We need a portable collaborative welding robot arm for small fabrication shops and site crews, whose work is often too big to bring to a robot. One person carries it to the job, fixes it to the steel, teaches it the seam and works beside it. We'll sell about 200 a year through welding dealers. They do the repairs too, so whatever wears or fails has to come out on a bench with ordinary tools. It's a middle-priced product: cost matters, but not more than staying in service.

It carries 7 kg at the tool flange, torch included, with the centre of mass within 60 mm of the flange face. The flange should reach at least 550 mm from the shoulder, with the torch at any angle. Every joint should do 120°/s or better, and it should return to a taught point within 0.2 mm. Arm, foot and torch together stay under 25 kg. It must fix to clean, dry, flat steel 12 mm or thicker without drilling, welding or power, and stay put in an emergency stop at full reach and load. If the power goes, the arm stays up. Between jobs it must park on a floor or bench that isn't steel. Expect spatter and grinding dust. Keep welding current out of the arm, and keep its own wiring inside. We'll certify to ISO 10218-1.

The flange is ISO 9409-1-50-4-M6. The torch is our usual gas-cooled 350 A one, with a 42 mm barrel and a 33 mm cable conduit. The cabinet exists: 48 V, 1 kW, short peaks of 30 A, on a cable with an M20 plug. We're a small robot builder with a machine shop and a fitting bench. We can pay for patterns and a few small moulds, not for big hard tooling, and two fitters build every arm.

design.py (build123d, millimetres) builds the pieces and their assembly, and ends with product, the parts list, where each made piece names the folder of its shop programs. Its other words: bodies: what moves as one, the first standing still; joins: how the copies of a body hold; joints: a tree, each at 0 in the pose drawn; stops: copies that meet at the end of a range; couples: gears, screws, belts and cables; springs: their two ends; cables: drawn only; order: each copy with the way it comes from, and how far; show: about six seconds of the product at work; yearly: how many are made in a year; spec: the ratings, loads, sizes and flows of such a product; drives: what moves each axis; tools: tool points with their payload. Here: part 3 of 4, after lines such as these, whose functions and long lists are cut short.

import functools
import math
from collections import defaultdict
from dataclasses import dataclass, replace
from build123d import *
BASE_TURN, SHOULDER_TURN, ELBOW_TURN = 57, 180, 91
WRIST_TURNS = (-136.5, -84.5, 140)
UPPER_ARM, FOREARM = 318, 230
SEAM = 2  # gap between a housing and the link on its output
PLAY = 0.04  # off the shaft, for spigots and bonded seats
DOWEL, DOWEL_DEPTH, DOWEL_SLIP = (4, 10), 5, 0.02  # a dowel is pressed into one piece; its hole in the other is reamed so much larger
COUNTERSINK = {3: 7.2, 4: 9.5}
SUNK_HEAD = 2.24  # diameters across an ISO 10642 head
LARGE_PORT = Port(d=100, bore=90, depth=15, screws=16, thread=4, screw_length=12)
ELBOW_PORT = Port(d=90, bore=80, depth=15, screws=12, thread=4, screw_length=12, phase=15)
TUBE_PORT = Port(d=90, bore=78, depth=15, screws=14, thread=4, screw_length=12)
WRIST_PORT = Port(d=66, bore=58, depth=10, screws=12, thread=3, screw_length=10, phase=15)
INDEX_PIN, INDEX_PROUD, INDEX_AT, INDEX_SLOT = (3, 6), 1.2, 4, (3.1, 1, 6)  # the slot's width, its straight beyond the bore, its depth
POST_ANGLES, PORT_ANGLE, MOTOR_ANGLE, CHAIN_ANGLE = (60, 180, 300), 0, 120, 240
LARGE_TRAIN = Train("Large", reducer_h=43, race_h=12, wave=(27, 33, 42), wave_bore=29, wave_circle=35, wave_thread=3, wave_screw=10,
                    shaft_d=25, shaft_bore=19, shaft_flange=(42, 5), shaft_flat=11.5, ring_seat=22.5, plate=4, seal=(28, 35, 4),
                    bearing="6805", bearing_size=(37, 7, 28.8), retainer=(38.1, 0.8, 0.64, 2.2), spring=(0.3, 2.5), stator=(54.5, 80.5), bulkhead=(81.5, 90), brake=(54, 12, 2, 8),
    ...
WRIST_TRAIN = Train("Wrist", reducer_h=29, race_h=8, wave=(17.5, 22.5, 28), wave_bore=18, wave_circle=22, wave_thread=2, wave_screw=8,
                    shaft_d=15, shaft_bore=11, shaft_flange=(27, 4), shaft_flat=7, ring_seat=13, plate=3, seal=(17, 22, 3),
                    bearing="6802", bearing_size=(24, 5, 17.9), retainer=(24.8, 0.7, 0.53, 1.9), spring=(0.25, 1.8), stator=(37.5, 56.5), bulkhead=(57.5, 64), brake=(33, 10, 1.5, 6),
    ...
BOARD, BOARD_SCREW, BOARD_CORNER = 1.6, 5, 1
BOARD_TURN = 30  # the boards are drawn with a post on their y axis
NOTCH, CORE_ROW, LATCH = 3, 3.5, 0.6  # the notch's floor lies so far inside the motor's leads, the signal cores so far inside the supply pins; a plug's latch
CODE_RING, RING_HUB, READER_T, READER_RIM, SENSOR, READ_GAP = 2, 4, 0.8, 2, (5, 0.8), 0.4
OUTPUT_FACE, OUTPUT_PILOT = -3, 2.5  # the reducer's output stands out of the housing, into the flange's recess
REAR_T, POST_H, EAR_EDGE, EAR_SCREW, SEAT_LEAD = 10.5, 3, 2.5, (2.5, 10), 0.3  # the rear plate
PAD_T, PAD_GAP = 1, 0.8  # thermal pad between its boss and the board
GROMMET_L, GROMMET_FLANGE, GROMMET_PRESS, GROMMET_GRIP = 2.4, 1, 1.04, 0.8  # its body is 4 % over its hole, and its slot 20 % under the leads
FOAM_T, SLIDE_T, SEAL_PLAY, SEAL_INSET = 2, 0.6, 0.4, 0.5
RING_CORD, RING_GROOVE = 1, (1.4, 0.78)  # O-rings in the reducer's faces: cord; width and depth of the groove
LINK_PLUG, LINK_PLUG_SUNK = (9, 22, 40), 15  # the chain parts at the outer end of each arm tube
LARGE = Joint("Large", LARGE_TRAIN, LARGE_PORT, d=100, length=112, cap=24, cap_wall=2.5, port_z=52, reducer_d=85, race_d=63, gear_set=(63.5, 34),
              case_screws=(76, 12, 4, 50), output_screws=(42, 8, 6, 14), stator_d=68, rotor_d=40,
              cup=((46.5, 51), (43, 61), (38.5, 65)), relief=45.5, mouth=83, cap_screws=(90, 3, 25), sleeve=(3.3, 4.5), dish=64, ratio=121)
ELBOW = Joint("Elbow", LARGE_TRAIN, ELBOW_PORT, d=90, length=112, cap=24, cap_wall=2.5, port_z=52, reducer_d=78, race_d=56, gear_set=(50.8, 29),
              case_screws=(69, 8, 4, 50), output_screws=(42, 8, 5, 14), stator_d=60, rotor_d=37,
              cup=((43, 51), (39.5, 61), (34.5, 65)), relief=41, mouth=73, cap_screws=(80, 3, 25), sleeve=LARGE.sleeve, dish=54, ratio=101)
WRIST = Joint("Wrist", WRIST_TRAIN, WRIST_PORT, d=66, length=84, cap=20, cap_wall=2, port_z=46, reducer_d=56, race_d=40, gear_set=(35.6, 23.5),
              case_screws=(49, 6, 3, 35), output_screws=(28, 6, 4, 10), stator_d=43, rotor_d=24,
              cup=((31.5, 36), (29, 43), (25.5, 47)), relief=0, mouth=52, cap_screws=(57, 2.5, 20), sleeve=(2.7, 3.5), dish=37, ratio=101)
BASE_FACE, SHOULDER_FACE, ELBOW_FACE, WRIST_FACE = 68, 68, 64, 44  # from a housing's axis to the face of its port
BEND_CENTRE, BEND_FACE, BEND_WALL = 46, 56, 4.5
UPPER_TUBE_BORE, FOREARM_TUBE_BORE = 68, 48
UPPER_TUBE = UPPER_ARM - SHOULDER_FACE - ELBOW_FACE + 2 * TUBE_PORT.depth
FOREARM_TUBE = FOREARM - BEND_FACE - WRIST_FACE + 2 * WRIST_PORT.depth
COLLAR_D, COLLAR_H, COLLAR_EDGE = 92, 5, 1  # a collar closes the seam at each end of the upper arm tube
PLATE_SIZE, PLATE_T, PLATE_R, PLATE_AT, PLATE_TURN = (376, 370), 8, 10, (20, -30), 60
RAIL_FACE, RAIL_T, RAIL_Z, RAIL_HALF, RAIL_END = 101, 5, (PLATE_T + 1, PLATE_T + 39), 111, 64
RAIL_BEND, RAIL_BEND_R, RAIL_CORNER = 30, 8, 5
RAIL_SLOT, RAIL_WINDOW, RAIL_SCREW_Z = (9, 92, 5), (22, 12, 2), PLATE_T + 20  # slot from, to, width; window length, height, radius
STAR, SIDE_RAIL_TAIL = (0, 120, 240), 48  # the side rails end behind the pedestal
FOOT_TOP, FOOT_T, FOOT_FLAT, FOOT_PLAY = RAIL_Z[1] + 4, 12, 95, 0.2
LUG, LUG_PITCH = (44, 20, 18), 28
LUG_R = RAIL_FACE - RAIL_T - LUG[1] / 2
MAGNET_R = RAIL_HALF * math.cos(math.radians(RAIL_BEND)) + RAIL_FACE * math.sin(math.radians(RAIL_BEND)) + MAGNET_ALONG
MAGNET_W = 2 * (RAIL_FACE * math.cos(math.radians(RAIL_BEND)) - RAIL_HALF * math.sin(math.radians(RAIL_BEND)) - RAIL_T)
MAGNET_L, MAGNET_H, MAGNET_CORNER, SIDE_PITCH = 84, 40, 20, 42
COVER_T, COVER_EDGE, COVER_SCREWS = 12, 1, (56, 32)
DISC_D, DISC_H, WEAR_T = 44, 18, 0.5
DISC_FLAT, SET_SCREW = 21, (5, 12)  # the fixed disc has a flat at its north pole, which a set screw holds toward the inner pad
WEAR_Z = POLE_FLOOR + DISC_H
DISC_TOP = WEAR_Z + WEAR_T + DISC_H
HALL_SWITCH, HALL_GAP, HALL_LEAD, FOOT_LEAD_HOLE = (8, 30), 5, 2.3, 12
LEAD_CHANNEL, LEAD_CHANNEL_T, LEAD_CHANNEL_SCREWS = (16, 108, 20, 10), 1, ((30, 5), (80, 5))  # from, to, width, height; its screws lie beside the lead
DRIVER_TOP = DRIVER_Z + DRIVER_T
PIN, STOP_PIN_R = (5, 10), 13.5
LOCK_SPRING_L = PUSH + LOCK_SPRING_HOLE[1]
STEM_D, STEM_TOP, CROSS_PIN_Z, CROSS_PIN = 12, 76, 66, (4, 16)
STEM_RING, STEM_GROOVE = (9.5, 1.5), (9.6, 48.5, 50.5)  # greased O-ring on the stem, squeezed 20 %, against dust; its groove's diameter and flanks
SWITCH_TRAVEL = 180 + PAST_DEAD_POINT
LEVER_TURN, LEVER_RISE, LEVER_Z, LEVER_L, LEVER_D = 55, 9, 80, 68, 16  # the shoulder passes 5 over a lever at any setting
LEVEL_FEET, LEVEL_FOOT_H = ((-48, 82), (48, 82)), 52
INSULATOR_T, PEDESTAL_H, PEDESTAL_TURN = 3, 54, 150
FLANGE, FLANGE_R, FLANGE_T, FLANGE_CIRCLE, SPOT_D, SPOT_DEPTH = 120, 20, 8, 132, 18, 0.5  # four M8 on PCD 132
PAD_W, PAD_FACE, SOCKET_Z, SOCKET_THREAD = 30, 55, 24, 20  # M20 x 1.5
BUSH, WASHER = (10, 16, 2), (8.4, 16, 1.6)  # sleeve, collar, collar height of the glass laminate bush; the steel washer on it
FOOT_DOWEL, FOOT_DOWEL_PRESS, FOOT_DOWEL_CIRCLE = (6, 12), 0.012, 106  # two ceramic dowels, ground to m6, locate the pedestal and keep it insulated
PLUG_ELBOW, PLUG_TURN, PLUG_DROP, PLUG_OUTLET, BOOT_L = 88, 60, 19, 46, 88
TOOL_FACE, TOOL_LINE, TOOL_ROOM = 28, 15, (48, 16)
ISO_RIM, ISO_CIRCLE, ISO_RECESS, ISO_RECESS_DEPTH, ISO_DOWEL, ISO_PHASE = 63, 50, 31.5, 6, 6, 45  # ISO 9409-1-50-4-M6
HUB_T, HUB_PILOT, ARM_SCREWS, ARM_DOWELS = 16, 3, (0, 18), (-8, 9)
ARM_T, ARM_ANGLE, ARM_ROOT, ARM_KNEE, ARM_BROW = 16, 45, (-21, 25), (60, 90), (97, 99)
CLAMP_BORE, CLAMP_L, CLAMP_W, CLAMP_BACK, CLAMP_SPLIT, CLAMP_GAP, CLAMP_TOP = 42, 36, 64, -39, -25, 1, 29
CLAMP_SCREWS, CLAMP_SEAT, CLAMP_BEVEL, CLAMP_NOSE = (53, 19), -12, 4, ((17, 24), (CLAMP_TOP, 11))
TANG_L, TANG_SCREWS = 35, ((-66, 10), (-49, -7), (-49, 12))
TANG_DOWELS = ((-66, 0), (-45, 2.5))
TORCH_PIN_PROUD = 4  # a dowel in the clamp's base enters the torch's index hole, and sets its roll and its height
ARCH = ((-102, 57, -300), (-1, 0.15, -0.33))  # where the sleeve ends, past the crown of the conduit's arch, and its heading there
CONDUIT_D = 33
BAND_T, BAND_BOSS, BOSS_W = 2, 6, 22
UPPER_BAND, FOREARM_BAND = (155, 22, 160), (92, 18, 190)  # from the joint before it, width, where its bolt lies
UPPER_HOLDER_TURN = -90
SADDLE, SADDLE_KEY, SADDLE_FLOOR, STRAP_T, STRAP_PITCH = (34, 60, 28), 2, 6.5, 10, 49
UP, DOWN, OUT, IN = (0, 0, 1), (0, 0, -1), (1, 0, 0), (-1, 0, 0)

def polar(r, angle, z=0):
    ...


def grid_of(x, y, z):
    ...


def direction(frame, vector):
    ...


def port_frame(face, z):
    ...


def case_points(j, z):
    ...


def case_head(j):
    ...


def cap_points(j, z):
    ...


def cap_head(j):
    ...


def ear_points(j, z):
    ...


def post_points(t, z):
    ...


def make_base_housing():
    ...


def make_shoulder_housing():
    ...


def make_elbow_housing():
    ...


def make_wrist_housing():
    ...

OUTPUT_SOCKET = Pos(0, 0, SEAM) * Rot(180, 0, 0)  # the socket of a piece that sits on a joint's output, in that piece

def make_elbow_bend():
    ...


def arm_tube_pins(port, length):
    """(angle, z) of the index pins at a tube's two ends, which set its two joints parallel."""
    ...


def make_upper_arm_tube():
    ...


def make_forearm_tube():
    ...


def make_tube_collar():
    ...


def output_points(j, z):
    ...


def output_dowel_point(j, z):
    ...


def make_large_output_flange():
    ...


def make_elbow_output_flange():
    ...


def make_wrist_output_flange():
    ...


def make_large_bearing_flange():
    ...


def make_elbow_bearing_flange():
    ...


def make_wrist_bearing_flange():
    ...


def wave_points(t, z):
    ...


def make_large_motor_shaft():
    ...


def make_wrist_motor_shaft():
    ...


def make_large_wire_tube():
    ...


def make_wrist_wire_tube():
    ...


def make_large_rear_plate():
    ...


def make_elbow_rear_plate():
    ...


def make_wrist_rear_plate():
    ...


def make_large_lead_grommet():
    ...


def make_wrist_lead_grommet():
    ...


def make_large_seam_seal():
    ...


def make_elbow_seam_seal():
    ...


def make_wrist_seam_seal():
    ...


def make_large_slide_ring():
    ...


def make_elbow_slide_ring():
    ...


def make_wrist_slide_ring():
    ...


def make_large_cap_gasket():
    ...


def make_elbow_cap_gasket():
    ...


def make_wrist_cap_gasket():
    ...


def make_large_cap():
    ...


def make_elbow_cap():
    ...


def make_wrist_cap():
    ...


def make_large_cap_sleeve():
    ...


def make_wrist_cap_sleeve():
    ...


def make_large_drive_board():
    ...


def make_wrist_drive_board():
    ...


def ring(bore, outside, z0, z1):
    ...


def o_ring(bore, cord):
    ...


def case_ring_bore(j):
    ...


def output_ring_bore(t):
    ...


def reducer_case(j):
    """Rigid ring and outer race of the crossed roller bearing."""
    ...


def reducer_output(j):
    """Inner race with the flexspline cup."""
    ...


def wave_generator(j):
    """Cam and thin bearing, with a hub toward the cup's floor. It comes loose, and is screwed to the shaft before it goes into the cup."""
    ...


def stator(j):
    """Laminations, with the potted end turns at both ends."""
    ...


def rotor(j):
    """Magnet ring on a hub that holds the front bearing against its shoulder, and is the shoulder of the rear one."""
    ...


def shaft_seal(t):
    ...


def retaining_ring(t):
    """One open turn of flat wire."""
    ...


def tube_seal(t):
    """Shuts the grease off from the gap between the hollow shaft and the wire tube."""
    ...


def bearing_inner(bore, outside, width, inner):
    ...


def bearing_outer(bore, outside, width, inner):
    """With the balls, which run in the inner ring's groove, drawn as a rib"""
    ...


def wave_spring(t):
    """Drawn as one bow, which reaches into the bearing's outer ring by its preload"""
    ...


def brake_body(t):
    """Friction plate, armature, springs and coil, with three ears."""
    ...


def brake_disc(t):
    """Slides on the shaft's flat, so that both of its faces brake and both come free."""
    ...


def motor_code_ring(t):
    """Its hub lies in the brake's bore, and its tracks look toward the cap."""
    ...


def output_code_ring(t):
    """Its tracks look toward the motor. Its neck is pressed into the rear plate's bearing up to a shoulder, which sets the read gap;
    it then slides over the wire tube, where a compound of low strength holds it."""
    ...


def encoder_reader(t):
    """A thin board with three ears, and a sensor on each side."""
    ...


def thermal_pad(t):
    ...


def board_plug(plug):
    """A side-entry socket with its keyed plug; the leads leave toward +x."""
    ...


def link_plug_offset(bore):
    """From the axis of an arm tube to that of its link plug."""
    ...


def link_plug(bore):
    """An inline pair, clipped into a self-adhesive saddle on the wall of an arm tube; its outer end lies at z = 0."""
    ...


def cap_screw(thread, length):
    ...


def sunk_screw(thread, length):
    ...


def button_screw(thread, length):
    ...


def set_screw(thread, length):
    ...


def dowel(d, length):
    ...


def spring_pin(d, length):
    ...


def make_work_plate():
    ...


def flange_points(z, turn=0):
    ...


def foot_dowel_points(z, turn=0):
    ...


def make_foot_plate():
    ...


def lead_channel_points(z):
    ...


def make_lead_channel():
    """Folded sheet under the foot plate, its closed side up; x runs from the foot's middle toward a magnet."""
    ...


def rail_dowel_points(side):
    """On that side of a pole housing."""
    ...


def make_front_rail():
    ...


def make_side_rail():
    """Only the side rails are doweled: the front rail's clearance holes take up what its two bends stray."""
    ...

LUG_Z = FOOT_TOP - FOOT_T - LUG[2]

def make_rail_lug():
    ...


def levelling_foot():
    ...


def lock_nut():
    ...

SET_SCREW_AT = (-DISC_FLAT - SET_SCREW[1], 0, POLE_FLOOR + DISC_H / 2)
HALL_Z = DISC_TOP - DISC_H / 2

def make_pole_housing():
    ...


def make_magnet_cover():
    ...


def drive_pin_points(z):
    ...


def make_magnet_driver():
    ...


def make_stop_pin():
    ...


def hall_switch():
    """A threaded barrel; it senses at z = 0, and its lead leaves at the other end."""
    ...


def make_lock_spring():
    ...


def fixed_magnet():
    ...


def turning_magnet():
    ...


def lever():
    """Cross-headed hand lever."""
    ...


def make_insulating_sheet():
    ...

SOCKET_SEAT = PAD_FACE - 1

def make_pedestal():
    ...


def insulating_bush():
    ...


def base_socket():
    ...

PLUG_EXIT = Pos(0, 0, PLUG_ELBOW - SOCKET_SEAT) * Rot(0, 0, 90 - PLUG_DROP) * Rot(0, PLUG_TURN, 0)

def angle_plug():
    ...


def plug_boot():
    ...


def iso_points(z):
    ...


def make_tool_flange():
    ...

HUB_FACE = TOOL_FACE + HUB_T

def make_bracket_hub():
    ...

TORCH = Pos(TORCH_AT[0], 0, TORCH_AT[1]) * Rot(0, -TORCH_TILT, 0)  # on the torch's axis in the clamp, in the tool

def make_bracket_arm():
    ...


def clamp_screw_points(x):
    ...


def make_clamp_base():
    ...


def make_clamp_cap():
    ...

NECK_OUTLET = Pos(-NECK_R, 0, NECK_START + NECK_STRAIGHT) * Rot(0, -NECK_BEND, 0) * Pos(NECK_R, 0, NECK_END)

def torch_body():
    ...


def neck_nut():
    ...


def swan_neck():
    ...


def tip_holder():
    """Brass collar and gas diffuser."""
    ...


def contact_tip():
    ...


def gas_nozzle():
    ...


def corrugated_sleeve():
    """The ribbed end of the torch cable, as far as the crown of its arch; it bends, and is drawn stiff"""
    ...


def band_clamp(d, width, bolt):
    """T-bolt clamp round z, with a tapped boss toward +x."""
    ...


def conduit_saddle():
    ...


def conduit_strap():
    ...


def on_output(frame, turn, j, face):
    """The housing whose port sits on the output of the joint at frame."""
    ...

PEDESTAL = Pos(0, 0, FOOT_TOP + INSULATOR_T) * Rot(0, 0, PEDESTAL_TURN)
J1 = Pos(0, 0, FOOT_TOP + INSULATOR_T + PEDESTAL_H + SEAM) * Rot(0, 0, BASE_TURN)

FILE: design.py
J2 = J1 * port_frame(BASE_FACE + SEAM, LARGE.port_z) * Rot(0, 0, SHOULDER_TURN)
J3 = J2 * Pos(UPPER_ARM, 0, 0) * Rot(0, 0, 180)
BEND = J3 * Rot(180, 0, 0) * Rot(0, 0, ELBOW_TURN)
J4 = BEND * Pos(FOREARM, 0, BEND_CENTRE - WRIST.port_z) * Rot(0, 0, 180)
J5 = on_output(J4, WRIST_TURNS[0], WRIST, WRIST_FACE)
J6 = on_output(J5, WRIST_TURNS[1], WRIST, WRIST_FACE)
TOOL = J6 * Rot(180, 0, 0) * Rot(0, 0, WRIST_TURNS[2])
UPPER_HOLDER = J2 * port_frame(UPPER_BAND[0], LARGE.port_z) * Rot(0, 0, UPPER_HOLDER_TURN)
FOREARM_HOLDER = BEND * port_frame(FOREARM_BAND[0], BEND_CENTRE) * Rot(0, 0, 90)

places, bodies, joins = defaultdict(list), defaultdict(list), []


def place(piece, body, where, joined=None, how=None):
    places[piece].append(where)
    name = f"{piece}-{len(places[piece])}"
    bodies[body].append(name)
    if joined:
        joins.append([name, joined, how])
    return name


def put(names, frame=None, way=UP, travel=40):
    step = {"put": names if isinstance(names, list) else [names]}
    return {**step, "from": direction(frame, way), "travel": travel} if frame else step


def group(name, steps, frame, way, travel):
    return [{"group": name, "steps": steps}, put("@" + name, frame, way, travel)]


def screws(piece, body, frame, points, head):
    """Screws that go in side by side, their heads toward that side."""
    return put([place(piece, body, frame * Plane(p, z_dir=head).location) for p in points], frame, head, 55)


def screw_name(thread, length):
    return f"Screw M{thread}x{length}"


def ring_screws(port, body, frame):
    """One step for each radial screw of the socket at frame."""
    sunk = (COUNTERSINK[port.thread] - SUNK_HEAD * port.thread) / 2
    return [put(place(f"Ring screw M{port.thread}", body, frame * Plane(polar(port.d / 2 - sunk, a, -port.depth / 2), z_dir=polar(1, a)).location), frame, polar(1, a), 20) for a in port.angles]


def index_pin(port, body, frame, angle, z, spigot):
    """The step that presses the index pin into the spigot at frame."""
    at = Plane(polar(port.bore / 2 + INDEX_PROUD - INDEX_PIN[1], angle, z), z_dir=polar(1, angle)).location
    return put(place("Index pin", body, frame * at, spigot, "press"), frame, polar(1, angle), 10)


def dowels(size, body, frame, points, head, piece):
    """Dowels that are pressed half way into a piece, from that side."""
    return put([place(dowel_name(size), body, frame * Plane(p, z_dir=head).location * Pos(0, 0, -size[1] / 2), piece, "press") for p in points], frame, head, 15)


def dowel_name(size):
    return "Dowel {}x{}".format(*size)

def joint_module(axis):
    """Builds one joint. link carries its housing, driven its output, which is turned by turn. Gives the steps, and the copies that the drive names."""
    name, j, shell, frame, link, driven, turn = axis
    t, spin, out, size, kind = j.train, f"{name} rotor", frame * Rot(0, 0, turn), j.name, j.train.name
    shell, brake = place(shell, link, frame), f"{shell.split()[0]} brake"
    reducer = [place(f"{size} reducer case", link, frame), place(f"{size} flexspline", driven, out)]
    wave, shaft, flange = place(f"{size} wave generator", spin, frame), place(f"{kind} motor shaft", spin, frame), place(f"{size} bearing flange", link, frame)
    front, rear = ([place(f"Bearing {t.bearing} inner", spin, frame * Pos(0, 0, z), shaft, "press"), place(f"Bearing {t.bearing} outer", link, frame * Pos(0, 0, z), seat, "press")]
                   for z, seat in ((t.front_bearing, flange), (t.rear_bearing, None)))
    motor = [place(f"{size} stator", link, frame, shell, "glue"), place(f"{size} rotor", spin, frame, shaft, "glue")]
    # Bearings and dowel are pressed before the shaft goes into the reducer, so that no press force passes a bearing's balls or the flexspline's cup.
    flange_set = [put(flange), put(place(f"{kind} shaft seal", link, frame, flange, "press"), frame, UP, 20), put(front, frame, UP, 20),
                  put(place(f"{kind} retaining ring", link, frame, flange, "snap"), frame, UP, 20)]
    shaft_set = [put(shaft), put(place(f"{kind} tube seal", spin, frame, shaft, "press"), frame, DOWN, 10), put(wave, frame, UP, j.length),
                 screws(screw_name(t.wave_thread, t.wave_screw), spin, frame, wave_points(t, t.shaft_start), DOWN),
                 *group(f"{name} bearing flange", flange_set, frame, UP, j.length),  # pressed on by the inner ring
                 put(motor[1], frame, UP, j.length), put(rear, frame, UP, 40)]
    gear_set = [put(reducer), dowels(t.output_dowel, driven, out, [output_dowel_point(j, OUTPUT_FACE)], DOWN, reducer[1]),
                put(place(f"{size} case O-ring", link, frame * Pos(0, 0, t.reducer_h - RING_CORD / 2 + 0.11)), frame, UP, j.length),
                *group(f"{name} shaft", shaft_set, frame, UP, 35)]
    output = place(f"{size} output flange", driven, out)
    tube = place(f"{kind} wire tube", driven, out, output, "glue")
    plate, code_ring, bearing_at = place(f"{size} rear plate", link, frame), place(f"{kind} output code ring", driven, out, tube, "glue"), frame * Pos(0, 0, t.neck[0])
    rear_set = [put(plate),
                put([place(f"Bearing {t.tube_bearing} inner", driven, bearing_at, code_ring, "press"), place(f"Bearing {t.tube_bearing} outer", link, bearing_at, plate, "press")], frame, DOWN, 15),
                put(code_ring, frame, DOWN, 15), put(place(f"{kind} encoder reader", link, frame), frame, DOWN, 10),
                screws(f"Board screw M{t.post_thread}", link, frame, post_points(t, t.reader), DOWN)]
    grommets = [] if driven == "tool" else [
        put(place(f"{kind} lead grommet", link, frame * Pos(0, 0, t.rear_top) * Rot(0, 0, CHAIN_ANGLE + 90), plate, "press"), frame, UP, 10),
        put(place(f"{kind} lead grommet", driven, frame * Pos(0, 0, t.tube_start) * Rot(0, 0, turn + 90) * Rot(180, 0, 0), tube, "press"), frame, DOWN, 15)]
    board = place(f"{kind} drive board", link, frame * Pos(0, 0, t.board) * Rot(0, 0, -BOARD_TURN))
    sockets = [place(piece, link, frame * Rot(0, 0, plug.angle) * Pos(plug.start + plug.length / 2, plug.side, t.board + BOARD) * Rot(0, 0, flip), board, "solder")
               for piece, plug, flip in ((f"{kind} chain plug", t.chain_plug, 180), (f"{kind} motor plug", t.motor_plug, 0), ("Signal plug", t.signal_plug, 0))]
    steps = [put(shell), put(place(f"{kind} wave spring", link, frame * Pos(0, 0, t.rear_bearing + t.bearing_size[1])), frame, DOWN, j.length), put(motor[0], frame, DOWN, j.length),
             *group(f"{name} gear set", gear_set, frame, DOWN, j.length + 5),
             screws(screw_name(*j.case_screws[2:]), link, frame, case_points(j, case_head(j)), DOWN),
             put(place(f"{kind} output O-ring", driven, out * Pos(0, 0, OUTPUT_FACE + RING_CORD / 2 - 0.11)), frame, DOWN, 10),
             put(output, frame, DOWN, 15),
             screws(screw_name(*j.output_screws[2:]), driven, out, output_points(j, OUTPUT_FACE - t.web), DOWN),
             put(tube, frame, DOWN, j.length + 25),
             put(place(f"{size} seam seal", link, frame * Pos(0, 0, SLIDE_T - SEAM), shell, "glue"), frame, DOWN, 25),
             put(place(f"{size} slide ring", driven, out * Pos(0, 0, -SEAM)), frame, DOWN, 25),
             index_pin(j.output, driven, out, j.output.index, -SEAM - INDEX_AT, output),
             put([place(brake, link, frame), place(f"{brake} disc", spin, frame)], frame, UP, 40),
             screws(screw_name(t.post_thread, t.brake[3]), link, frame, post_points(t, t.bulkhead[1] + t.brake[2]), UP),
             put(place(f"{kind} motor code ring", spin, frame, shaft, "glue"), frame, UP, 25),
             *group(f"{name} rear plate", rear_set, frame, UP, 20),
             screws(screw_name(*EAR_SCREW), link, frame, ear_points(j, t.rear_top), UP), *grommets,
             *([put(place("Thermal pad", link, frame * Pos(0, 0, t.board - PAD_GAP), plate, "glue"), frame, UP, 10)] if t.heat_boss else []),
             *group(f"{name} board", [put(board), put(sockets, frame, UP, 10)], frame, UP, 20),
             screws(f"Board screw M{t.post_thread}", link, frame, post_points(t, t.board + BOARD), UP)]
    lid = place(f"{size} cap", link, frame)
    sleeves = [place(f"{kind} cap sleeve", link, frame * Pos(p), lid, "press") for p in cap_points(j, j.length)]
    closing = [put(place(f"{size} cap gasket", link, frame * Pos(0, 0, j.step)), frame, UP, j.cap),
               *group(f"{name} cap", [put(lid), put(sleeves, frame, DOWN, j.cap)], frame, UP, j.cap + 5),
               screws(screw_name(*j.cap_screws[1:]), link, frame, cap_points(j, cap_head(j)), UP)]
    return {"steps": steps, "closing": closing, "motor": motor, "gears": [wave, reducer[1]]}


def magnet_unit(side, frame, thrown):
    """Builds one switchable magnet, its lever so far from the on stop."""
    switch, lever_body, spindle = f"{side} switch", f"{side} lever", frame * Rot(0, 0, LEVER_TURN + thrown)
    poles, disc, driver = place("Pole housing", "foot", frame), place("Turning magnet", switch, spindle), place("Magnet driver", lever_body, spindle)
    pins = [place("Driver pin", lever_body, spindle * Pos(p), driver, "press") for p in drive_pin_points(DRIVER_TOP - PIN[1])]
    stop = place("Stop pin", lever_body, spindle * Pos(STOP_PIN_R, 0, DRIVER_TOP), driver, "press")
    seal = place("Stem O-ring", lever_body, spindle * Pos(0, 0, sum(STEM_GROOVE[1:]) / 2))
    spring, cover = place("Lock spring", switch, spindle * Pos(0, 0, DISC_TOP)), place("Magnet cover", "foot", frame * Pos(0, 0, MAGNET_H))
    sensing = [put(place(piece, "foot", frame * Pos(-x, 0, HALL_Z) * Rot(0, -90, 0)), frame, (-1, 0, 0), 25) for piece, x in (("Hall switch", DISC_D / 2 + HALL_GAP), ("Lock nut", MAGNET_L / 2))]
    steps = [put(poles), put(place("Fixed magnet", "foot", frame, poles, "glue"), frame, UP, 45), screws("Set screw", "foot", frame, [SET_SCREW_AT], (-1, 0, 0)),
             put(place("Wear disc", "foot", frame), frame, UP, 30), put(disc, frame, UP, 30), put(spring, frame, UP, 20),
             *group(f"{side} driver", [put(driver), put(pins, frame, DOWN, 12), put(stop, frame, UP, 12), put(seal, frame, UP, 35)], frame, UP, 25),
             put(cover, frame, UP, 45), screws("Screw M4x16", "foot", frame, grid_of(*COVER_SCREWS, MAGNET_H + COVER_T - 4.5), UP),
             put(place("Lever", lever_body, spindle), frame, UP, 25),
             put(place("Cross pin", lever_body, spindle * Pos(0, -CROSS_PIN[1] / 2, CROSS_PIN_Z) * Rot(-90, 0, 0), driver, "press"), spindle, (0, -1, 0), 25), *sensing]
    seats = [[body, tuple((frame * Pos(0, 0, z)).position)] for body, z in ((switch, DISC_TOP), (lever_body, DISC_TOP + LOCK_SPRING_L))]
    return {"steps": steps, "lock": [stop, cover], "pushed": [driver, disc], "lifted": [driver, cover], "spring": {"copy": spring, "from": seats[0], "to": seats[1]},
            "poles": poles, "frame": frame, "range": (-thrown, SWITCH_TRAVEL - thrown)}


def side_screws(unit, side):
    points = [(x, side * (MAGNET_W / 2 + RAIL_T), RAIL_SCREW_Z - PLATE_T) for x in (-SIDE_PITCH / 2, SIDE_PITCH / 2)]
    return screws("Side screw", "foot", unit["frame"], points, (0, side, 0))


def under_the_foot(angle, steps):
    """Adds its lug to the rail that those steps build, and screws it to the foot plate."""
    side = Rot(0, 0, angle)
    lug = [put(place("Rail lug", "foot", side * Pos(0, -LUG_R, LUG_Z)), side, (0, 1, 0), 20), screws("Screw M5x25", "foot", side, [(0, LUG[1] / 2 - LUG_R, RAIL_SCREW_Z)], (0, 1, 0))]
    return [*group(f"rail {angle}", steps + lug, side, DOWN, 45), screws("Screw M5x25", "foot", side, [(x, -LUG_R, LUG_Z) for x in (-LUG_PITCH / 2, LUG_PITCH / 2)], DOWN)]


def conduit_holder(band, body, frame, tube, d):
    """Gives the step that slides the band on, and the steps that close the holder."""
    base = frame * Pos(d / 2 + BAND_BOSS, 0, 0)
    centre, out = base * Pos(SADDLE[0], 0, 0), (1, 0, 0)
    return put(place(band, body, frame, tube, "clamp"), frame, UP, 150), [
        put(place("Conduit saddle", body, base), frame, out, 20), screws("Screw M5x12", body, base, [(SADDLE_FLOOR, 0, 0)], out),
        put(place("Conduit strap", body, centre), frame, out, 20), screws("Screw M4x16", body, centre, [(STRAP_T - 1, y, 0) for y in (-STRAP_PITCH / 2, STRAP_PITCH / 2)], out)]


WORLD = Pos(0, 0, 0)
work_plate = place("Work plate", "foot", Pos(*PLATE_AT, 0) * Rot(0, 0, PLATE_TURN))
MAGNETS = {"left": (180 + RAIL_BEND, SWITCH_TRAVEL), "right": (-RAIL_BEND, 0)}
magnets = {side: magnet_unit(side, Rot(0, 0, angle) * Pos(MAGNET_R, 0, PLATE_T), thrown) for side, (angle, thrown) in MAGNETS.items()}
# The loose plate is a parking stand, and no anchor: a stop with the arm stretched would tip it. Before the drives are enabled,
# the plate is clamped to a bench, or the foot is set on fixed steel. On clean, dry steel 12 thick both magnets hold some 150 N m about their front edges,
# and 93 to 110 against slewing; a braked stop with 7 kg at full reach asks 105 and 50 to 64. The controller keeps its own moves under two thirds of both.
joins.append(["Pole housing-2", work_plate, "magnet"])

foot = [put(place("Foot plate", "foot", WORLD))]
TURNED_OVER = Pos(0, 0, 2 * RAIL_SCREW_Z) * Rot(0, 180, 0)
for angle, hand, unit, side in ((STAR[1], TURNED_OVER, magnets["right"], 1), (STAR[2], WORLD, magnets["left"], -1)):
    foot += under_the_foot(angle, [*unit["steps"], dowels(DOWEL, "foot", unit["frame"], rail_dowel_points(side), (0, side, 0), unit["poles"]),
                                   put(place("Side rail", "foot", Rot(0, 0, angle) * hand), unit["frame"], (0, side, 0), 20), side_screws(unit, side)])
foot += [*under_the_foot(STAR[0], [put(place("Front rail", "foot", WORLD))]), side_screws(magnets["right"], -1), side_screws(magnets["left"], 1)]
for angle, _ in MAGNETS.values():
    channel_at = Rot(0, 0, angle) * Pos(0, 0, FOOT_TOP - FOOT_T)
    foot += [put(place("Lead channel", "foot", channel_at), channel_at, DOWN, 20), screws("Screw M3x8", "foot", channel_at, lead_channel_points(-LEAD_CHANNEL_T), DOWN)]
foot += [put([place("Levelling foot", "foot", Pos(x, y, PLATE_T)) for x, y in LEVEL_FEET], WORLD, DOWN, 30),
         put([place("Lock nut", "foot", Pos(x, y, FOOT_TOP)) for x, y in LEVEL_FEET], WORLD, UP, 15)]

BASE_SOCKET = PEDESTAL * port_frame(SOCKET_SEAT, SOCKET_Z)
plug = place("Angle plug", "foot", BASE_SOCKET)
pedestal = [put([place("Ceramic dowel", "foot", PEDESTAL * Pos(p), "Foot plate-1", "press") for p in foot_dowel_points(-INSULATOR_T - DOWEL_DEPTH)], WORLD, UP, 15),
            put(place("Insulating sheet", "foot", PEDESTAL * Pos(0, 0, -INSULATOR_T)), WORLD),
            put(place("Wrist lead grommet", "foot", PEDESTAL * Rot(0, 0, 90), "Insulating sheet-1", "press"), WORLD, UP, 10), put(place("Pedestal", "foot", PEDESTAL), WORLD),
            put([place("Insulating bush", "foot", PEDESTAL * Pos(p)) for p in flange_points(FLANGE_T - SPOT_DEPTH)], WORLD, UP, 60),
            put([place("Washer M8", "foot", PEDESTAL * Pos(p)) for p in flange_points(FLANGE_T - SPOT_DEPTH + BUSH[2])], WORLD, UP, 60),
            screws("Screw M8x25", "foot", PEDESTAL, flange_points(FLANGE_T - SPOT_DEPTH + BUSH[2] + WASHER[2]), UP),
            put(place("Base socket", "foot", BASE_SOCKET), BASE_SOCKET, UP, 20),
            put([plug, place("Plug boot", "foot", BASE_SOCKET * PLUG_EXIT * Pos(0, 0, PLUG_OUTLET))], BASE_SOCKET, UP, 20)]

# name, size, housing, frame, the link with the housing, the link on the output, the turn that lines the output's holes up with its socket
AXES = [("base", LARGE, "Base housing", J1, "shoulder link", "foot", PEDESTAL_TURN - BASE_TURN),
        ("shoulder", LARGE, "Shoulder housing", J2, "upper arm", "shoulder link", -SHOULDER_TURN),
        ("elbow", ELBOW, "Elbow housing", J3, "upper arm", "forearm", -ELBOW_TURN),
        ("wrist 1", WRIST, "Wrist housing", J4, "forearm", "wrist 1 link", WRIST_TURNS[0]),
        ("wrist 2", WRIST, "Wrist housing", J5, "wrist 1 link", "wrist 2 link", WRIST_TURNS[1]),
        ("wrist 3", WRIST, "Wrist housing", J6, "wrist 2 link", "tool", -WRIST_TURNS[2])]
modules = {axis[0]: joint_module(axis) for axis in AXES}
plug_in = lambda axis, frame, way: group(axis, modules[axis]["steps"], frame, way, 40)

UPPER_AT, FOREARM_AT = J2 * port_frame(SHOULDER_FACE - TUBE_PORT.depth, LARGE.port_z), BEND * port_frame(BEND_FACE - WRIST_PORT.depth, BEND_CENTRE)
upper_tube, forearm_tube = place("Upper arm tube", "upper arm", UPPER_AT), place("Forearm tube", "forearm", FOREARM_AT)
upper_band, upper_holder = conduit_holder("Upper arm band", "upper arm", UPPER_HOLDER, upper_tube, TUBE_PORT.bore - PLAY)
forearm_band, forearm_holder = conduit_holder("Forearm band", "forearm", FOREARM_HOLDER, forearm_tube, WRIST_PORT.bore - PLAY)
WRIST_SOCKET, OUTWARD = port_frame(WRIST_FACE, WRIST.port_z), (-1, 0, 0)
upper_pins = [index_pin(TUBE_PORT, "upper arm", UPPER_AT, *at, upper_tube) for at in arm_tube_pins(TUBE_PORT, UPPER_TUBE)]
forearm_pins = [index_pin(WRIST_PORT, "forearm", FOREARM_AT, *at, forearm_tube) for at in arm_tube_pins(WRIST_PORT, FOREARM_TUBE)]
UPPER_LINK, FOREARM_LINK = UPPER_AT * Pos(0, 0, UPPER_TUBE - LINK_PLUG_SUNK), FOREARM_AT * Pos(0, 0, FOREARM_TUBE - LINK_PLUG_SUNK)
upper_link = put(place("Upper arm link plug", "upper arm", UPPER_LINK, upper_tube, "glue"), UPPER_AT, UP, 60)
forearm_link = put(place("Forearm link plug", "forearm", FOREARM_LINK, forearm_tube, "glue"), FOREARM_AT, UP, 60)
collars = [put(place("Tube collar", "upper arm", UPPER_AT * Pos(0, 0, z), upper_tube, "glue"), UPPER_AT, UP, UPPER_TUBE - z + 5) for z in (TUBE_PORT.depth, UPPER_TUBE - TUBE_PORT.depth - COLLAR_H)]
# Base and shoulder are screwed together aside, where a straight driver reaches the underside of their ring.
turret = [*modules["base"]["steps"], *plug_in("shoulder", J2, UP), *ring_screws(LARGE_PORT, "shoulder link", J1 * port_frame(BASE_FACE, LARGE.port_z))]
arm = [*group("base and shoulder", turret, J1, UP, 40), *ring_screws(LARGE_PORT, "foot", PEDESTAL * Pos(0, 0, PEDESTAL_H)),
       *group("upper arm tube", [put(upper_tube), upper_pins[0], upper_link], UPPER_AT, UP, 40), *ring_screws(TUBE_PORT, "upper arm", J2 * port_frame(SHOULDER_FACE, LARGE.port_z)),
       collars[0], upper_band, collars[1], upper_pins[1],
       *plug_in("elbow", J3, OUTWARD), *ring_screws(TUBE_PORT, "upper arm", J3 * port_frame(ELBOW_FACE, ELBOW.port_z)),
       put(place("Elbow bend", "forearm", BEND), BEND), *ring_screws(ELBOW_PORT, "forearm", BEND * OUTPUT_SOCKET),
       *group("forearm tube", [put(forearm_tube), forearm_pins[0], forearm_link], FOREARM_AT, UP, 40), *ring_screws(WRIST_PORT, "forearm", BEND * port_frame(BEND_FACE, BEND_CENTRE)), forearm_band, forearm_pins[1],
       *(step for axis, _, _, frame, link, _, _ in AXES[3:] for step in (*plug_in(axis, frame, OUTWARD), *ring_screws(WRIST_PORT, link, frame * WRIST_SOCKET))),
       put(place("Tool flange", "tool", TOOL), TOOL), *ring_screws(WRIST_PORT, "tool", TOOL * OUTPUT_SOCKET),
       *(step for module in modules.values() for step in module["closing"])]

CLAMP = TOOL * TORCH
NOZZLE = CLAMP * NECK_OUTLET
bracket_arm, clamp_base = place("Bracket arm", "tool", TOOL), place("Clamp base", "tool", CLAMP)
bracket = [put(bracket_arm), dowels(DOWEL, "tool", TOOL, [(x, 0, HUB_FACE) for x in ARM_DOWELS], DOWN, bracket_arm),
           dowels(DOWEL, "tool", CLAMP, [(x, 0, z) for x, z in TANG_DOWELS], (0, -1, 0), bracket_arm), put(place("Bracket hub", "tool", TOOL), TOOL, DOWN, 20),
           screws("Screw M6x20", "tool", TOOL, [(x, 0, TOOL_FACE + 6.5) for x in ARM_SCREWS], DOWN),
           put(clamp_base, CLAMP, (0, -1, 0), 50), screws("Screw M5x16", "tool", CLAMP, [(x, -ARM_T / 2, z) for x, z in TANG_SCREWS], (0, -1, 0)),
           dowels(DOWEL, "tool", CLAMP, [(TORCH_PIN_PROUD - DOWEL[1] / 2 - CLAMP_BORE / 2, 0, 0)], (1, 0, 0), clamp_base)]
torch = [*(place(name, "tool", CLAMP) for name in ("Torch body", "Neck nut", "Swan neck", "Corrugated sleeve")), *(place(name, "tool", NOZZLE) for name in ("Tip holder", "Contact tip", "Gas nozzle"))]
tool = [put(place("Flange dowel", "tool", TOOL * Pos(-ISO_CIRCLE / 2, 0, TOOL_FACE - 6), "Tool flange-1", "press"), TOOL, UP, 15),
        *group("bracket", bracket, TOOL, UP, 20), screws("Screw M6x20", "tool", TOOL, iso_points(HUB_FACE - 6.5), UP),
        put(torch, CLAMP, (1, 0, 0), 60), put(place("Clamp cap", "tool", CLAMP, torch[0], "clamp"), CLAMP, (1, 0, 0), 60),
        screws("Screw M5x25", "tool", CLAMP, clamp_screw_points(CLAMP_SEAT), (1, 0, 0))]
order = [put(work_plate), *group("foot", foot, WORLD, UP, 60), *pedestal, *arm, *tool, *upper_holder, *forearm_holder]


# ================================================================ cables
def way(body, frame, points):
    return [[body, tuple((frame * Pos(p)).position), direction(frame, Vector(heading).normalized())] for p, heading in points]


def back(points):
    return [[body, p, tuple(-v for v in heading)] for body, p, heading in points[::-1]]


def plug_level(t, plug):
    return t.board + BOARD + plug.height / 2


def over_the_edge(t, plug, u, v):
    """From a plug that faces outward, down through the board's notch."""
    level = plug_level(t, plug)
    return [((plug.end, v, level), OUT), ((u, v, level - u + plug.end), DOWN)]


def to_the_port(axis, k, below=0):
    """From the underside of a joint's board past the motor, and out of its port, so far below the middle."""
    _, j, _, frame, link, _, _ = axis
    t, y, level = j.train, k * j.train.lead_pitch, j.port_z - below
    r, pitch, _ = t.supply_pins
    gap = (j.cup[-1][0] + j.relief) / 2 if j.relief else j.mouth / 2 + 3
    drop = j.cup[0][0] + 4 if j.relief or below else gap
    above, beside = (j.length - (1.5 if k else 3.5), t.bulkhead[1] - 1) if j.relief else (j.length - 6, t.bulkhead[1] - 3)
    return way(link, frame, [((r if k else r - CORE_ROW, k * pitch / 2, t.board), DOWN), ((r, k * pitch / 2, above), DOWN), ((gap, y, beside), DOWN),
                             ((drop, y, level + t.bend), DOWN), ((drop + t.bend, y, level), OUT)])


def through_the_tube(axis, k, flip=0):
    """From a joint's chain plug through both grommets of its wire tube. Between them the leads twist until they lie square to the next link."""
    _, j, _, frame, link, driven, turn = axis
    t, y, level = j.train, k * j.train.lead_pitch, plug_level(j.train, j.train.chain_plug)
    twist, top, bottom = (turn + flip - CHAIN_ANGLE + 180) % 360 - 180, t.rear_top - GROMMET_L, t.tube_start + GROMMET_L
    lying = lambda share: frame * Rot(0, 0, CHAIN_ANGLE + share * twist)
    return [*way(link, lying(0), [((t.chain_plug.start, y, level), IN), ((0, y, level - t.chain_plug.start), DOWN), ((0, y, top), DOWN)]),
            *way(driven, lying(1), [((0, y, bottom), DOWN), ((0, y, t.tube_start), DOWN)])]


def at_link_plug(body, frame, bore, y, z):
    return way(body, frame, [((link_plug_offset(bore), y, z), UP)])


def harness(k):
    """The eight lengths of one wire of the chain; k is its place among the three that lie side by side."""
    large, small = k * LARGE_TRAIN.lead_pitch, k * WRIST_TRAIN.lead_pitch
    base, shoulder, elbow, first, second, third = AXES
    feed = way("foot", PEDESTAL, [((SOCKET_SEAT - 10, -large, SOCKET_Z), IN), ((14, -large, SOCKET_Z), IN), ((0, -large, SOCKET_Z + 14), UP)])
    corner = way("forearm", BEND, [((0, -large, 20), UP), ((BEND_CENTRE - 20, -large, BEND_CENTRE), OUT), ((BEND_FACE, -large, BEND_CENTRE), OUT)])
    upper, fore = functools.partial(at_link_plug, "upper arm", UPPER_LINK, UPPER_TUBE_BORE), functools.partial(at_link_plug, "forearm", FOREARM_LINK, FOREARM_TUBE_BORE)
    return [(LARGE_TRAIN, feed + back(through_the_tube(base, k, 180))),
            (LARGE_TRAIN, to_the_port(base, k) + back(through_the_tube(shoulder, k))),
            (LARGE_TRAIN, to_the_port(shoulder, k) + upper(large, -LINK_PLUG[2])),
            (LARGE_TRAIN, upper(-large, 0) + back(to_the_port(elbow, k, link_plug_offset(UPPER_TUBE_BORE)))),
            (LARGE_TRAIN, through_the_tube(elbow, k) + corner + fore(-large, -LINK_PLUG[2])),
            (WRIST_TRAIN, fore(-small, 0) + back(to_the_port(first, k, link_plug_offset(FOREARM_TUBE_BORE)))),
            (WRIST_TRAIN, through_the_tube(first, k) + back(to_the_port(second, k))),
            (WRIST_TRAIN, through_the_tube(second, k) + back(to_the_port(third, k)))]


def joint_leads(axis):
    """Motor, brake and encoder to the drive board."""
    _, j, _, frame, link, _, _ = axis
    t, notch = j.train, frame * Rot(0, 0, MOTOR_ANGLE)
    phases = [way(link, notch, [*over_the_edge(t, t.motor_plug, t.riser, v), ((t.lead_hole[0], v, t.brake_top), DOWN), ((t.lead_hole[0], v, t.stator[1]), DOWN)])
              for v in (k * (t.wires[2] + 0.1) for k in (-1, 0, 1))]

    def to_a_rim(v, r, z):
        u = t.riser - NOTCH / 2
        angle, turn = math.degrees(math.atan2(v, u)), math.hypot(u, v) - r
        return way(link, notch, [*over_the_edge(t, t.signal_plug, u, v), ((u, v, z + turn), DOWN), (polar(r, angle, z), polar(-1, angle))])

    brake = to_a_rim(t.signal_plug.side - 2, t.brake[0] / 2, t.brake_top - 3)
    reader = to_a_rim(t.signal_plug.side + 1, t.code_ring / 2 + READER_RIM, t.reader + READER_T / 2)
    return [*({"d": t.wires[2], "finish": "blue rubber", "through": phase} for phase in phases),
            {"d": 1.2, "finish": "orange rubber", "through": brake}, {"d": 0.5, "finish": "white rubber", "through": reader}]


def hall_lead(unit, side):
    """From a magnet's Hall switch along the underside of the foot plate, and up through its middle to the base socket."""
    y, under = side * (HALL_LEAD / 2 + 0.5), FOOT_TOP - FOOT_T - LEAD_CHANNEL_T - HALL_LEAD - PLATE_T
    return [*way("foot", unit["frame"], [((-DISC_D / 2 - HALL_GAP - HALL_SWITCH[1], 0, HALL_Z), IN), ((FOOT_FLAT + 5 - MAGNET_R, 0, under), IN), ((FOOT_LEAD_HOLE - MAGNET_R, 0, under), IN)]),
            *way("foot", PEDESTAL, [((0, y, -2 * INSULATOR_T), UP), ((0, y, INSULATOR_T), UP), ((15, y, SOCKET_Z - 6), OUT), ((SOCKET_SEAT - 10, y, SOCKET_Z - 6), OUT)])]


# Supply: 48 V, 21 A (the controller limits peaks to 30 A) from the cabinet, through the angle plug and the base socket.
#   The cabinet also holds the mains fuse, the rail's electronic breaker and the chopper for the braking energy; the socket's earth pin bonds the pedestal.
# Logic line, 48 V 0.2 A, gate line, 48 V 0.3 A, and brake line, 48 V 0.6 A: each has a 1 A fuse in the cabinet, and no board joins one to the motor rail, so no motor can feed them.
# Stop: the two channels of the pendant's button open the rail's contactors, the gate line and the brake line. With no help from a program, the bridges lose their gate drive
#   and the brakes close. The logic line stays on, so controllers, bus and encoders watch the arm come to rest and stay there.
# Interlock: the two magnets' Hall switches lie in series on two pins of the base socket; unless both magnets are on, the cabinet leaves rail and gate line open.
#   It does the same while the accelerometer on the base's drive board shows the foot more than 10 degrees off level.
# Brake release: a hold-to-run key on the cabinet feeds the brake line from a buffer battery, with rail and gate line open. The pendant then lifts one brake at a time;
#   if a controller is dead, a service button on its board does, through a transistor of its own. It is reached with the cap off, so that no knock can drop the arm.
# Chain: red 48 V, black return, and a green cable of five cores (CAN pair, gate, brake and logic lines), from board to board.
#   The leads that go out of a joint's port are soldered to its board. Those that come up its wire tube end in its chain plug, whose crimped contacts are threaded singly
#   before its housing is snapped on; the last joint's holds the bus terminator. The link plugs are closed as the elbow and the first wrist joint go on.
#   The supply wires are 2.5 mm2 as far as the forearm's link plug and 1.5 mm2 in PTFE beyond, where the plugs bear 20 A against the wrists' 13.5 A peak, and each board has a 15 A fuse at its inlet.
#   Between the grommets the leads have 1 of slack, twice what the joint's whole turn takes up. Elsewhere they lie in a braided sleeve that keeps them off the cast ways; they are drawn bare
# On each drive board: 12 V 0.2 A for the gate drivers, stepped down from the gate line; 3.3 V 0.2 A for controller, bus and encoder reader, which take 0.15 A, from the logic line.
# Motor: the board's three-phase bridge, by three blue wires (15 A peak at base and shoulder, 9 A at the elbow, 4.5 A at the wrists).
# Brake: between the brake line and the board's low-side switches, 0.13 A to lift and half that to hold, by the orange lead, whose two cores are drawn as one
# Both encoders: the reader's flat lead to the controller's SPI.
# Torch: current, gas and wire come from the feeder through the conduit, insulated from the arm; behind its arch the conduit's ribs are left off
HOLDER_REACH = BAND_BOSS + SADDLE[0]
over_forearm, behind_arm = WRIST_PORT.bore / 2 + HOLDER_REACH, TUBE_PORT.bore / 2 + HOLDER_REACH
cables = [
    *({"d": t.wires[k == 0], "finish": finish, "through": points} for k, finish in ((-1, "red rubber"), (0, "green rubber"), (1, "black rubber")) for t, points in harness(k)),
    *(lead for axis in AXES for lead in joint_leads(axis)),
    *({"d": HALL_LEAD, "finish": "black rubber", "through": hall_lead(unit, side)} for unit, side in zip(magnets.values(), (1, -1))),
    {"d": CONDUIT_D + 3, "finish": "black rubber", "through": [
        *way("tool", CLAMP, [ARCH]),
        *way("forearm", BEND, [((180, 186, -14), (-0.52, -0.78, 0.35))]),
        *way("forearm", FOREARM_HOLDER, [((over_forearm + 3, 0, SADDLE[2] / 2 + 4), (-0.4, 0, -1))])]},
    {"d": CONDUIT_D - 2, "finish": "black rubber", "through": [
        *way("forearm", FOREARM_HOLDER, [((over_forearm + 3, 0, SADDLE[2] / 2 + 4), (-0.4, 0, -1)), ((over_forearm, 0, 0), DOWN)]),
        *way("forearm", BEND, [((-40, 61, 42), (-1, -0.2, -0.1))]),
        *way("upper arm", UPPER_HOLDER, [((105, 65, 173), (0.1, -0.35, -1)), ((89, 19, 76), (-0.2, -0.45, -1)), ((behind_arm, 0, 0), DOWN), ((behind_arm, 0, -90), DOWN)]),
        *way("foot", WORLD, [((-25, 215, 87), (-0.3, 0.7, -0.7)), ((-75, 350, CONDUIT_D / 2), (-0.3, 1, 0))])]},
    {"d": 12, "finish": "black rubber", "through": [
        *way("foot", BASE_SOCKET * PLUG_EXIT, [((0, 0, PLUG_OUTLET + BOOT_L), UP)]), *way("foot", WORLD, [((-232, -22, 18), (-0.7, 0.5, -0.5)), ((-246, 20, 6), (-0.1, 1, 0))])]},
]


def copies(piece, shape):
    return [where * shape for where in places[piece]]


if __name__ == "__main__":
    assembly = Compound(children=[
        *copies("Work plate", make_work_plate()),  # Work plate
        *copies("Foot plate", make_foot_plate()),  # Foot plate
        *copies("Front rail", make_front_rail()),  # Front rail
        *copies("Side rail", make_side_rail()),  # Side rail
        *copies("Rail lug", make_rail_lug()),  # Rail lug
        *copies("Lead channel", make_lead_channel()),  # Lead channel
        *copies("Pole housing", make_pole_housing()),  # Pole housing
        *copies("Magnet cover", make_magnet_cover()),  # Magnet cover
        *copies("Magnet driver", make_magnet_driver()),  # Magnet driver
        *copies("Stop pin", make_stop_pin()),  # Stop pin

        *copies("Lock spring", make_lock_spring()),  # Lock spring
        *copies("Insulating sheet", make_insulating_sheet()),  # Insulating sheet
        *copies("Pedestal", make_pedestal()),  # Pedestal
        *copies("Base housing", make_base_housing()),  # Base housing
        *copies("Shoulder housing", make_shoulder_housing()),  # Shoulder housing
        *copies("Elbow housing", make_elbow_housing()),  # Elbow housing
        *copies("Wrist housing", make_wrist_housing()),  # Wrist housing
        *copies("Elbow bend", make_elbow_bend()),  # Elbow bend
        *copies("Upper arm tube", make_upper_arm_tube()),  # Upper arm tube
        *copies("Forearm tube", make_forearm_tube()),  # Forearm tube
        *copies("Tube collar", make_tube_collar()),  # Tube collar
        *copies("Large output flange", make_large_output_flange()),  # Large output flange
        *copies("Elbow output flange", make_elbow_output_flange()),  # Elbow output flange
        *copies("Wrist output flange", make_wrist_output_flange()),  # Wrist output flange
        *copies("Large bearing flange", make_large_bearing_flange()),  # Large bearing flange
        *copies("Elbow bearing flange", make_elbow_bearing_flange()),  # Elbow bearing flange
        *copies("Wrist bearing flange", make_wrist_bearing_flange()),  # Wrist bearing flange
        *copies("Large rear plate", make_large_rear_plate()),  # Large rear plate
        *copies("Elbow rear plate", make_elbow_rear_plate()),  # Elbow rear plate
        *copies("Wrist rear plate", make_wrist_rear_plate()),  # Wrist rear plate
        *copies("Large cap gasket", make_large_cap_gasket()),  # Large cap gasket
        *copies("Elbow cap gasket", make_elbow_cap_gasket()),  # Elbow cap gasket
        *copies("Wrist cap gasket", make_wrist_cap_gasket()),  # Wrist cap gasket
        *copies("Large cap", make_large_cap()),  # Large cap
        *copies("Elbow cap", make_elbow_cap()),  # Elbow cap
        *copies("Wrist cap", make_wrist_cap()),  # Wrist cap
        *copies("Large cap sleeve", make_large_cap_sleeve()),  # Large cap sleeve
        *copies("Wrist cap sleeve", make_wrist_cap_sleeve()),  # Wrist cap sleeve
        *copies("Large seam seal", make_large_seam_seal()),  # Large seam seal
        *copies("Elbow seam seal", make_elbow_seam_seal()),  # Elbow seam seal
        *copies("Wrist seam seal", make_wrist_seam_seal()),  # Wrist seam seal
        *copies("Large slide ring", make_large_slide_ring()),  # Large slide ring
        *copies("Elbow slide ring", make_elbow_slide_ring()),  # Elbow slide ring
        *copies("Wrist slide ring", make_wrist_slide_ring()),  # Wrist slide ring
        *copies("Large lead grommet", make_large_lead_grommet()),  # Large lead grommet
        *copies("Wrist lead grommet", make_wrist_lead_grommet()),  # Wrist lead grommet
        *copies("Large motor shaft", make_large_motor_shaft()),  # Large motor shaft
        *copies("Wrist motor shaft", make_wrist_motor_shaft()),  # Wrist motor shaft
        *copies("Large wire tube", make_large_wire_tube()),  # Large wire tube
        *copies("Wrist wire tube", make_wrist_wire_tube()),  # Wrist wire tube
        *copies("Large drive board", make_large_drive_board()),  # Large drive board
        *copies("Wrist drive board", make_wrist_drive_board()),  # Wrist drive board
        *copies("Tool flange", make_tool_flange()),  # Tool flange
        *copies("Bracket hub", make_bracket_hub()),  # Bracket hub
        *copies("Bracket arm", make_bracket_arm()),  # Bracket arm
        *copies("Clamp base", make_clamp_base()),  # Clamp base
        *copies("Clamp cap", make_clamp_cap()),  # Clamp cap
        *copies("Large reducer case", reducer_case(LARGE)),  # Large reducer case
        *copies("Large flexspline", reducer_output(LARGE)),  # Large flexspline
        *copies("Large wave generator", wave_generator(LARGE)),  # Large wave generator
        *copies("Large stator", stator(LARGE)),  # Large stator
        *copies("Large rotor", rotor(LARGE)),  # Large rotor
        *copies("Large case O-ring", o_ring(case_ring_bore(LARGE), RING_CORD)),  # Large case O-ring
        *copies("Elbow reducer case", reducer_case(ELBOW)),  # Elbow reducer case
        *copies("Elbow flexspline", reducer_output(ELBOW)),  # Elbow flexspline
        *copies("Elbow wave generator", wave_generator(ELBOW)),  # Elbow wave generator
        *copies("Elbow stator", stator(ELBOW)),  # Elbow stator
        *copies("Elbow rotor", rotor(ELBOW)),  # Elbow rotor
        *copies("Elbow case O-ring", o_ring(case_ring_bore(ELBOW), RING_CORD)),  # Elbow case O-ring
        *copies("Wrist reducer case", reducer_case(WRIST)),  # Wrist reducer case
        *copies("Wrist flexspline", reducer_output(WRIST)),  # Wrist flexspline
        *copies("Wrist wave generator", wave_generator(WRIST)),  # Wrist wave generator
        *copies("Wrist stator", stator(WRIST)),  # Wrist stator
        *copies("Wrist rotor", rotor(WRIST)),  # Wrist rotor
        *copies("Wrist case O-ring", o_ring(case_ring_bore(WRIST), RING_CORD)),  # Wrist case O-ring
        *copies("Bearing 6805 inner", bearing_inner(LARGE_TRAIN.shaft_d, *LARGE_TRAIN.bearing_size)),  # Bearing 6805 inner
        *copies("Bearing 6805 outer", bearing_outer(LARGE_TRAIN.shaft_d, *LARGE_TRAIN.bearing_size)),  # Bearing 6805 outer
        *copies("Large shaft seal", shaft_seal(LARGE_TRAIN)),  # Large shaft seal
        *copies("Large retaining ring", retaining_ring(LARGE_TRAIN)),  # Large retaining ring
        *copies("Large wave spring", wave_spring(LARGE_TRAIN)),  # Large wave spring
        *copies("Large tube seal", tube_seal(LARGE_TRAIN)),  # Large tube seal
        *copies("Bearing 6704 inner", bearing_inner(*LARGE_TRAIN.tube_bearing_size)),  # Bearing 6704 inner
        *copies("Bearing 6704 outer", bearing_outer(*LARGE_TRAIN.tube_bearing_size)),  # Bearing 6704 outer
        *copies("Large output O-ring", o_ring(output_ring_bore(LARGE_TRAIN), RING_CORD)),  # Large output O-ring
        *copies("Base brake", brake_body(LARGE_TRAIN)),  # Base brake
        *copies("Base brake disc", brake_disc(LARGE_TRAIN)),  # Base brake disc
        *copies("Shoulder brake", brake_body(LARGE_TRAIN)),  # Shoulder brake
        *copies("Shoulder brake disc", brake_disc(LARGE_TRAIN)),  # Shoulder brake disc
        *copies("Elbow brake", brake_body(LARGE_TRAIN)),  # Elbow brake
        *copies("Elbow brake disc", brake_disc(LARGE_TRAIN)),  # Elbow brake disc
        *copies("Large motor code ring", motor_code_ring(LARGE_TRAIN)),  # Large motor code ring
        *copies("Large output code ring", output_code_ring(LARGE_TRAIN)),  # Large output code ring
        *copies("Large encoder reader", encoder_reader(LARGE_TRAIN)),  # Large encoder reader
        *copies("Thermal pad", thermal_pad(LARGE_TRAIN)),  # Thermal pad
        *copies("Large chain plug", board_plug(LARGE_TRAIN.chain_plug)),  # Large chain plug
        *copies("Large motor plug", board_plug(LARGE_TRAIN.motor_plug)),  # Large motor plug
        *copies("Bearing 6802 inner", bearing_inner(WRIST_TRAIN.shaft_d, *WRIST_TRAIN.bearing_size)),  # Bearing 6802 inner
        *copies("Bearing 6802 outer", bearing_outer(WRIST_TRAIN.shaft_d, *WRIST_TRAIN.bearing_size)),  # Bearing 6802 outer
        *copies("Wrist shaft seal", shaft_seal(WRIST_TRAIN)),  # Wrist shaft seal
        *copies("Wrist retaining ring", retaining_ring(WRIST_TRAIN)),  # Wrist retaining ring
        *copies("Wrist wave spring", wave_spring(WRIST_TRAIN)),  # Wrist wave spring
        *copies("Wrist tube seal", tube_seal(WRIST_TRAIN)),  # Wrist tube seal
        *copies("Bearing 6701 inner", bearing_inner(*WRIST_TRAIN.tube_bearing_size)),  # Bearing 6701 inner
        *copies("Bearing 6701 outer", bearing_outer(*WRIST_TRAIN.tube_bearing_size)),  # Bearing 6701 outer
        *copies("Wrist output O-ring", o_ring(output_ring_bore(WRIST_TRAIN), RING_CORD)),  # Wrist output O-ring
        *copies("Wrist brake", brake_body(WRIST_TRAIN)),  # Wrist brake
        *copies("Wrist brake disc", brake_disc(WRIST_TRAIN)),  # Wrist brake disc
        *copies("Wrist motor code ring", motor_code_ring(WRIST_TRAIN)),  # Wrist motor code ring
        *copies("Wrist output code ring", output_code_ring(WRIST_TRAIN)),  # Wrist output code ring
        *copies("Wrist encoder reader", encoder_reader(WRIST_TRAIN)),  # Wrist encoder reader
        *copies("Wrist chain plug", board_plug(WRIST_TRAIN.chain_plug)),  # Wrist chain plug
        *copies("Wrist motor plug", board_plug(WRIST_TRAIN.motor_plug)),  # Wrist motor plug
        *copies("Signal plug", board_plug(WRIST_TRAIN.signal_plug)),  # Signal plug
        *copies("Upper arm link plug", link_plug(UPPER_TUBE_BORE)),  # Upper arm link plug
        *copies("Forearm link plug", link_plug(FOREARM_TUBE_BORE)),  # Forearm link plug
        *copies("Fixed magnet", fixed_magnet()),  # Fixed magnet
        *copies("Wear disc", ring(0, DISC_D, WEAR_Z, WEAR_Z + WEAR_T)),  # Wear disc
        *copies("Turning magnet", turning_magnet()),  # Turning magnet
        *copies("Set screw", set_screw(*SET_SCREW)),  # Set screw
        *copies("Hall switch", hall_switch()),  # Hall switch
        *copies("Driver pin", spring_pin(*PIN)),  # Driver pin
        *copies("Dowel 4x10", dowel(*DOWEL)),  # Dowel 4x10
        *copies("Dowel 3x8", dowel(*WRIST_TRAIN.output_dowel)),  # Dowel 3x8
        *copies("Index pin", dowel(*INDEX_PIN)),  # Index pin
        *copies("Ceramic dowel", dowel(FOOT_DOWEL[0] + FOOT_DOWEL_PRESS, FOOT_DOWEL[1])),  # Ceramic dowel
        *copies("Cross pin", spring_pin(*CROSS_PIN)),  # Cross pin
        *copies("Stem O-ring", o_ring(*STEM_RING)),  # Stem O-ring
        *copies("Lever", lever()),  # Lever
        *copies("Levelling foot", levelling_foot()),  # Levelling foot
        *copies("Lock nut", lock_nut()),  # Lock nut
        *copies("Insulating bush", insulating_bush()),  # Insulating bush
        *copies("Washer M8", ring(*WASHER[:2], 0, WASHER[2])),  # Washer M8
        *copies("Base socket", base_socket()),  # Base socket
        *copies("Angle plug", angle_plug()),  # Angle plug
        *copies("Plug boot", plug_boot()),  # Plug boot
        *copies("Upper arm band", band_clamp(TUBE_PORT.bore - PLAY, *UPPER_BAND[1:])),  # Upper arm band
        *copies("Forearm band", band_clamp(WRIST_PORT.bore - PLAY, *FOREARM_BAND[1:])),  # Forearm band
        *copies("Flange dowel", dowel(ISO_DOWEL, 12)),  # Flange dowel
        *copies("Conduit saddle", conduit_saddle()),  # Conduit saddle
        *copies("Conduit strap", conduit_strap()),  # Conduit strap
        *copies("Torch body", torch_body()),  # Torch body
        *copies("Neck nut", neck_nut()),  # Neck nut
        *copies("Swan neck", swan_neck()),  # Swan neck
        *copies("Corrugated sleeve", corrugated_sleeve()),  # Corrugated sleeve
        *copies("Tip holder", tip_holder()),  # Tip holder
        *copies("Contact tip", contact_tip()),  # Contact tip
        *copies("Gas nozzle", gas_nozzle()),  # Gas nozzle
        *copies("Ring screw M4", sunk_screw(4, LARGE_PORT.screw_length)),  # Ring screw M4
        *copies("Ring screw M3", sunk_screw(3, WRIST_PORT.screw_length)),  # Ring screw M3
        *copies("Board screw M3", cap_screw(3, BOARD_SCREW)),  # Board screw M3
        *copies("Board screw M2.5", cap_screw(2.5, BOARD_SCREW)),  # Board screw M2.5
        *copies("Side screw", button_screw(6, 14)),  # Side screw
        *copies("Screw M2x8", cap_screw(2, 8)),  # Screw M2x8
        *copies("Screw M2.5x6", cap_screw(2.5, 6)),  # Screw M2.5x6
        *copies("Screw M2.5x10", cap_screw(2.5, 10)),  # Screw M2.5x10
        *copies("Screw M2.5x20", cap_screw(2.5, 20)),  # Screw M2.5x20
        *copies("Screw M3x8", cap_screw(3, 8)),  # Screw M3x8
        *copies("Screw M3x10", cap_screw(3, 10)),  # Screw M3x10
        *copies("Screw M3x25", cap_screw(3, 25)),  # Screw M3x25
        *copies("Screw M3x35", cap_screw(3, 35)),  # Screw M3x35
        *copies("Screw M4x10", cap_screw(4, 10)),  # Screw M4x10
        *copies("Screw M4x16", cap_screw(4, 16)),  # Screw M4x16
        *copies("Screw M4x50", cap_screw(4, 50)),  # Screw M4x50
        *copies("Screw M5x12", cap_screw(5, 12)),  # Screw M5x12
        *copies("Screw M5x14", cap_screw(5, 14)),  # Screw M5x14
        *copies("Screw M5x16", cap_screw(5, 16)),  # Screw M5x16
        *copies("Screw M5x25", cap_screw(5, 25)),  # Screw M5x25
        *copies("Screw M6x14", cap_screw(6, 14)),  # Screw M6x14
        *copies("Screw M6x20", cap_screw(6, 20)),  # Screw M6x20
        *copies("Screw M8x25", cap_screw(8, 25)),  # Screw M8x25
    ])

# ================================================================ product
SILVER, BLACK_STEEL = "aluminium", "blackened steel"
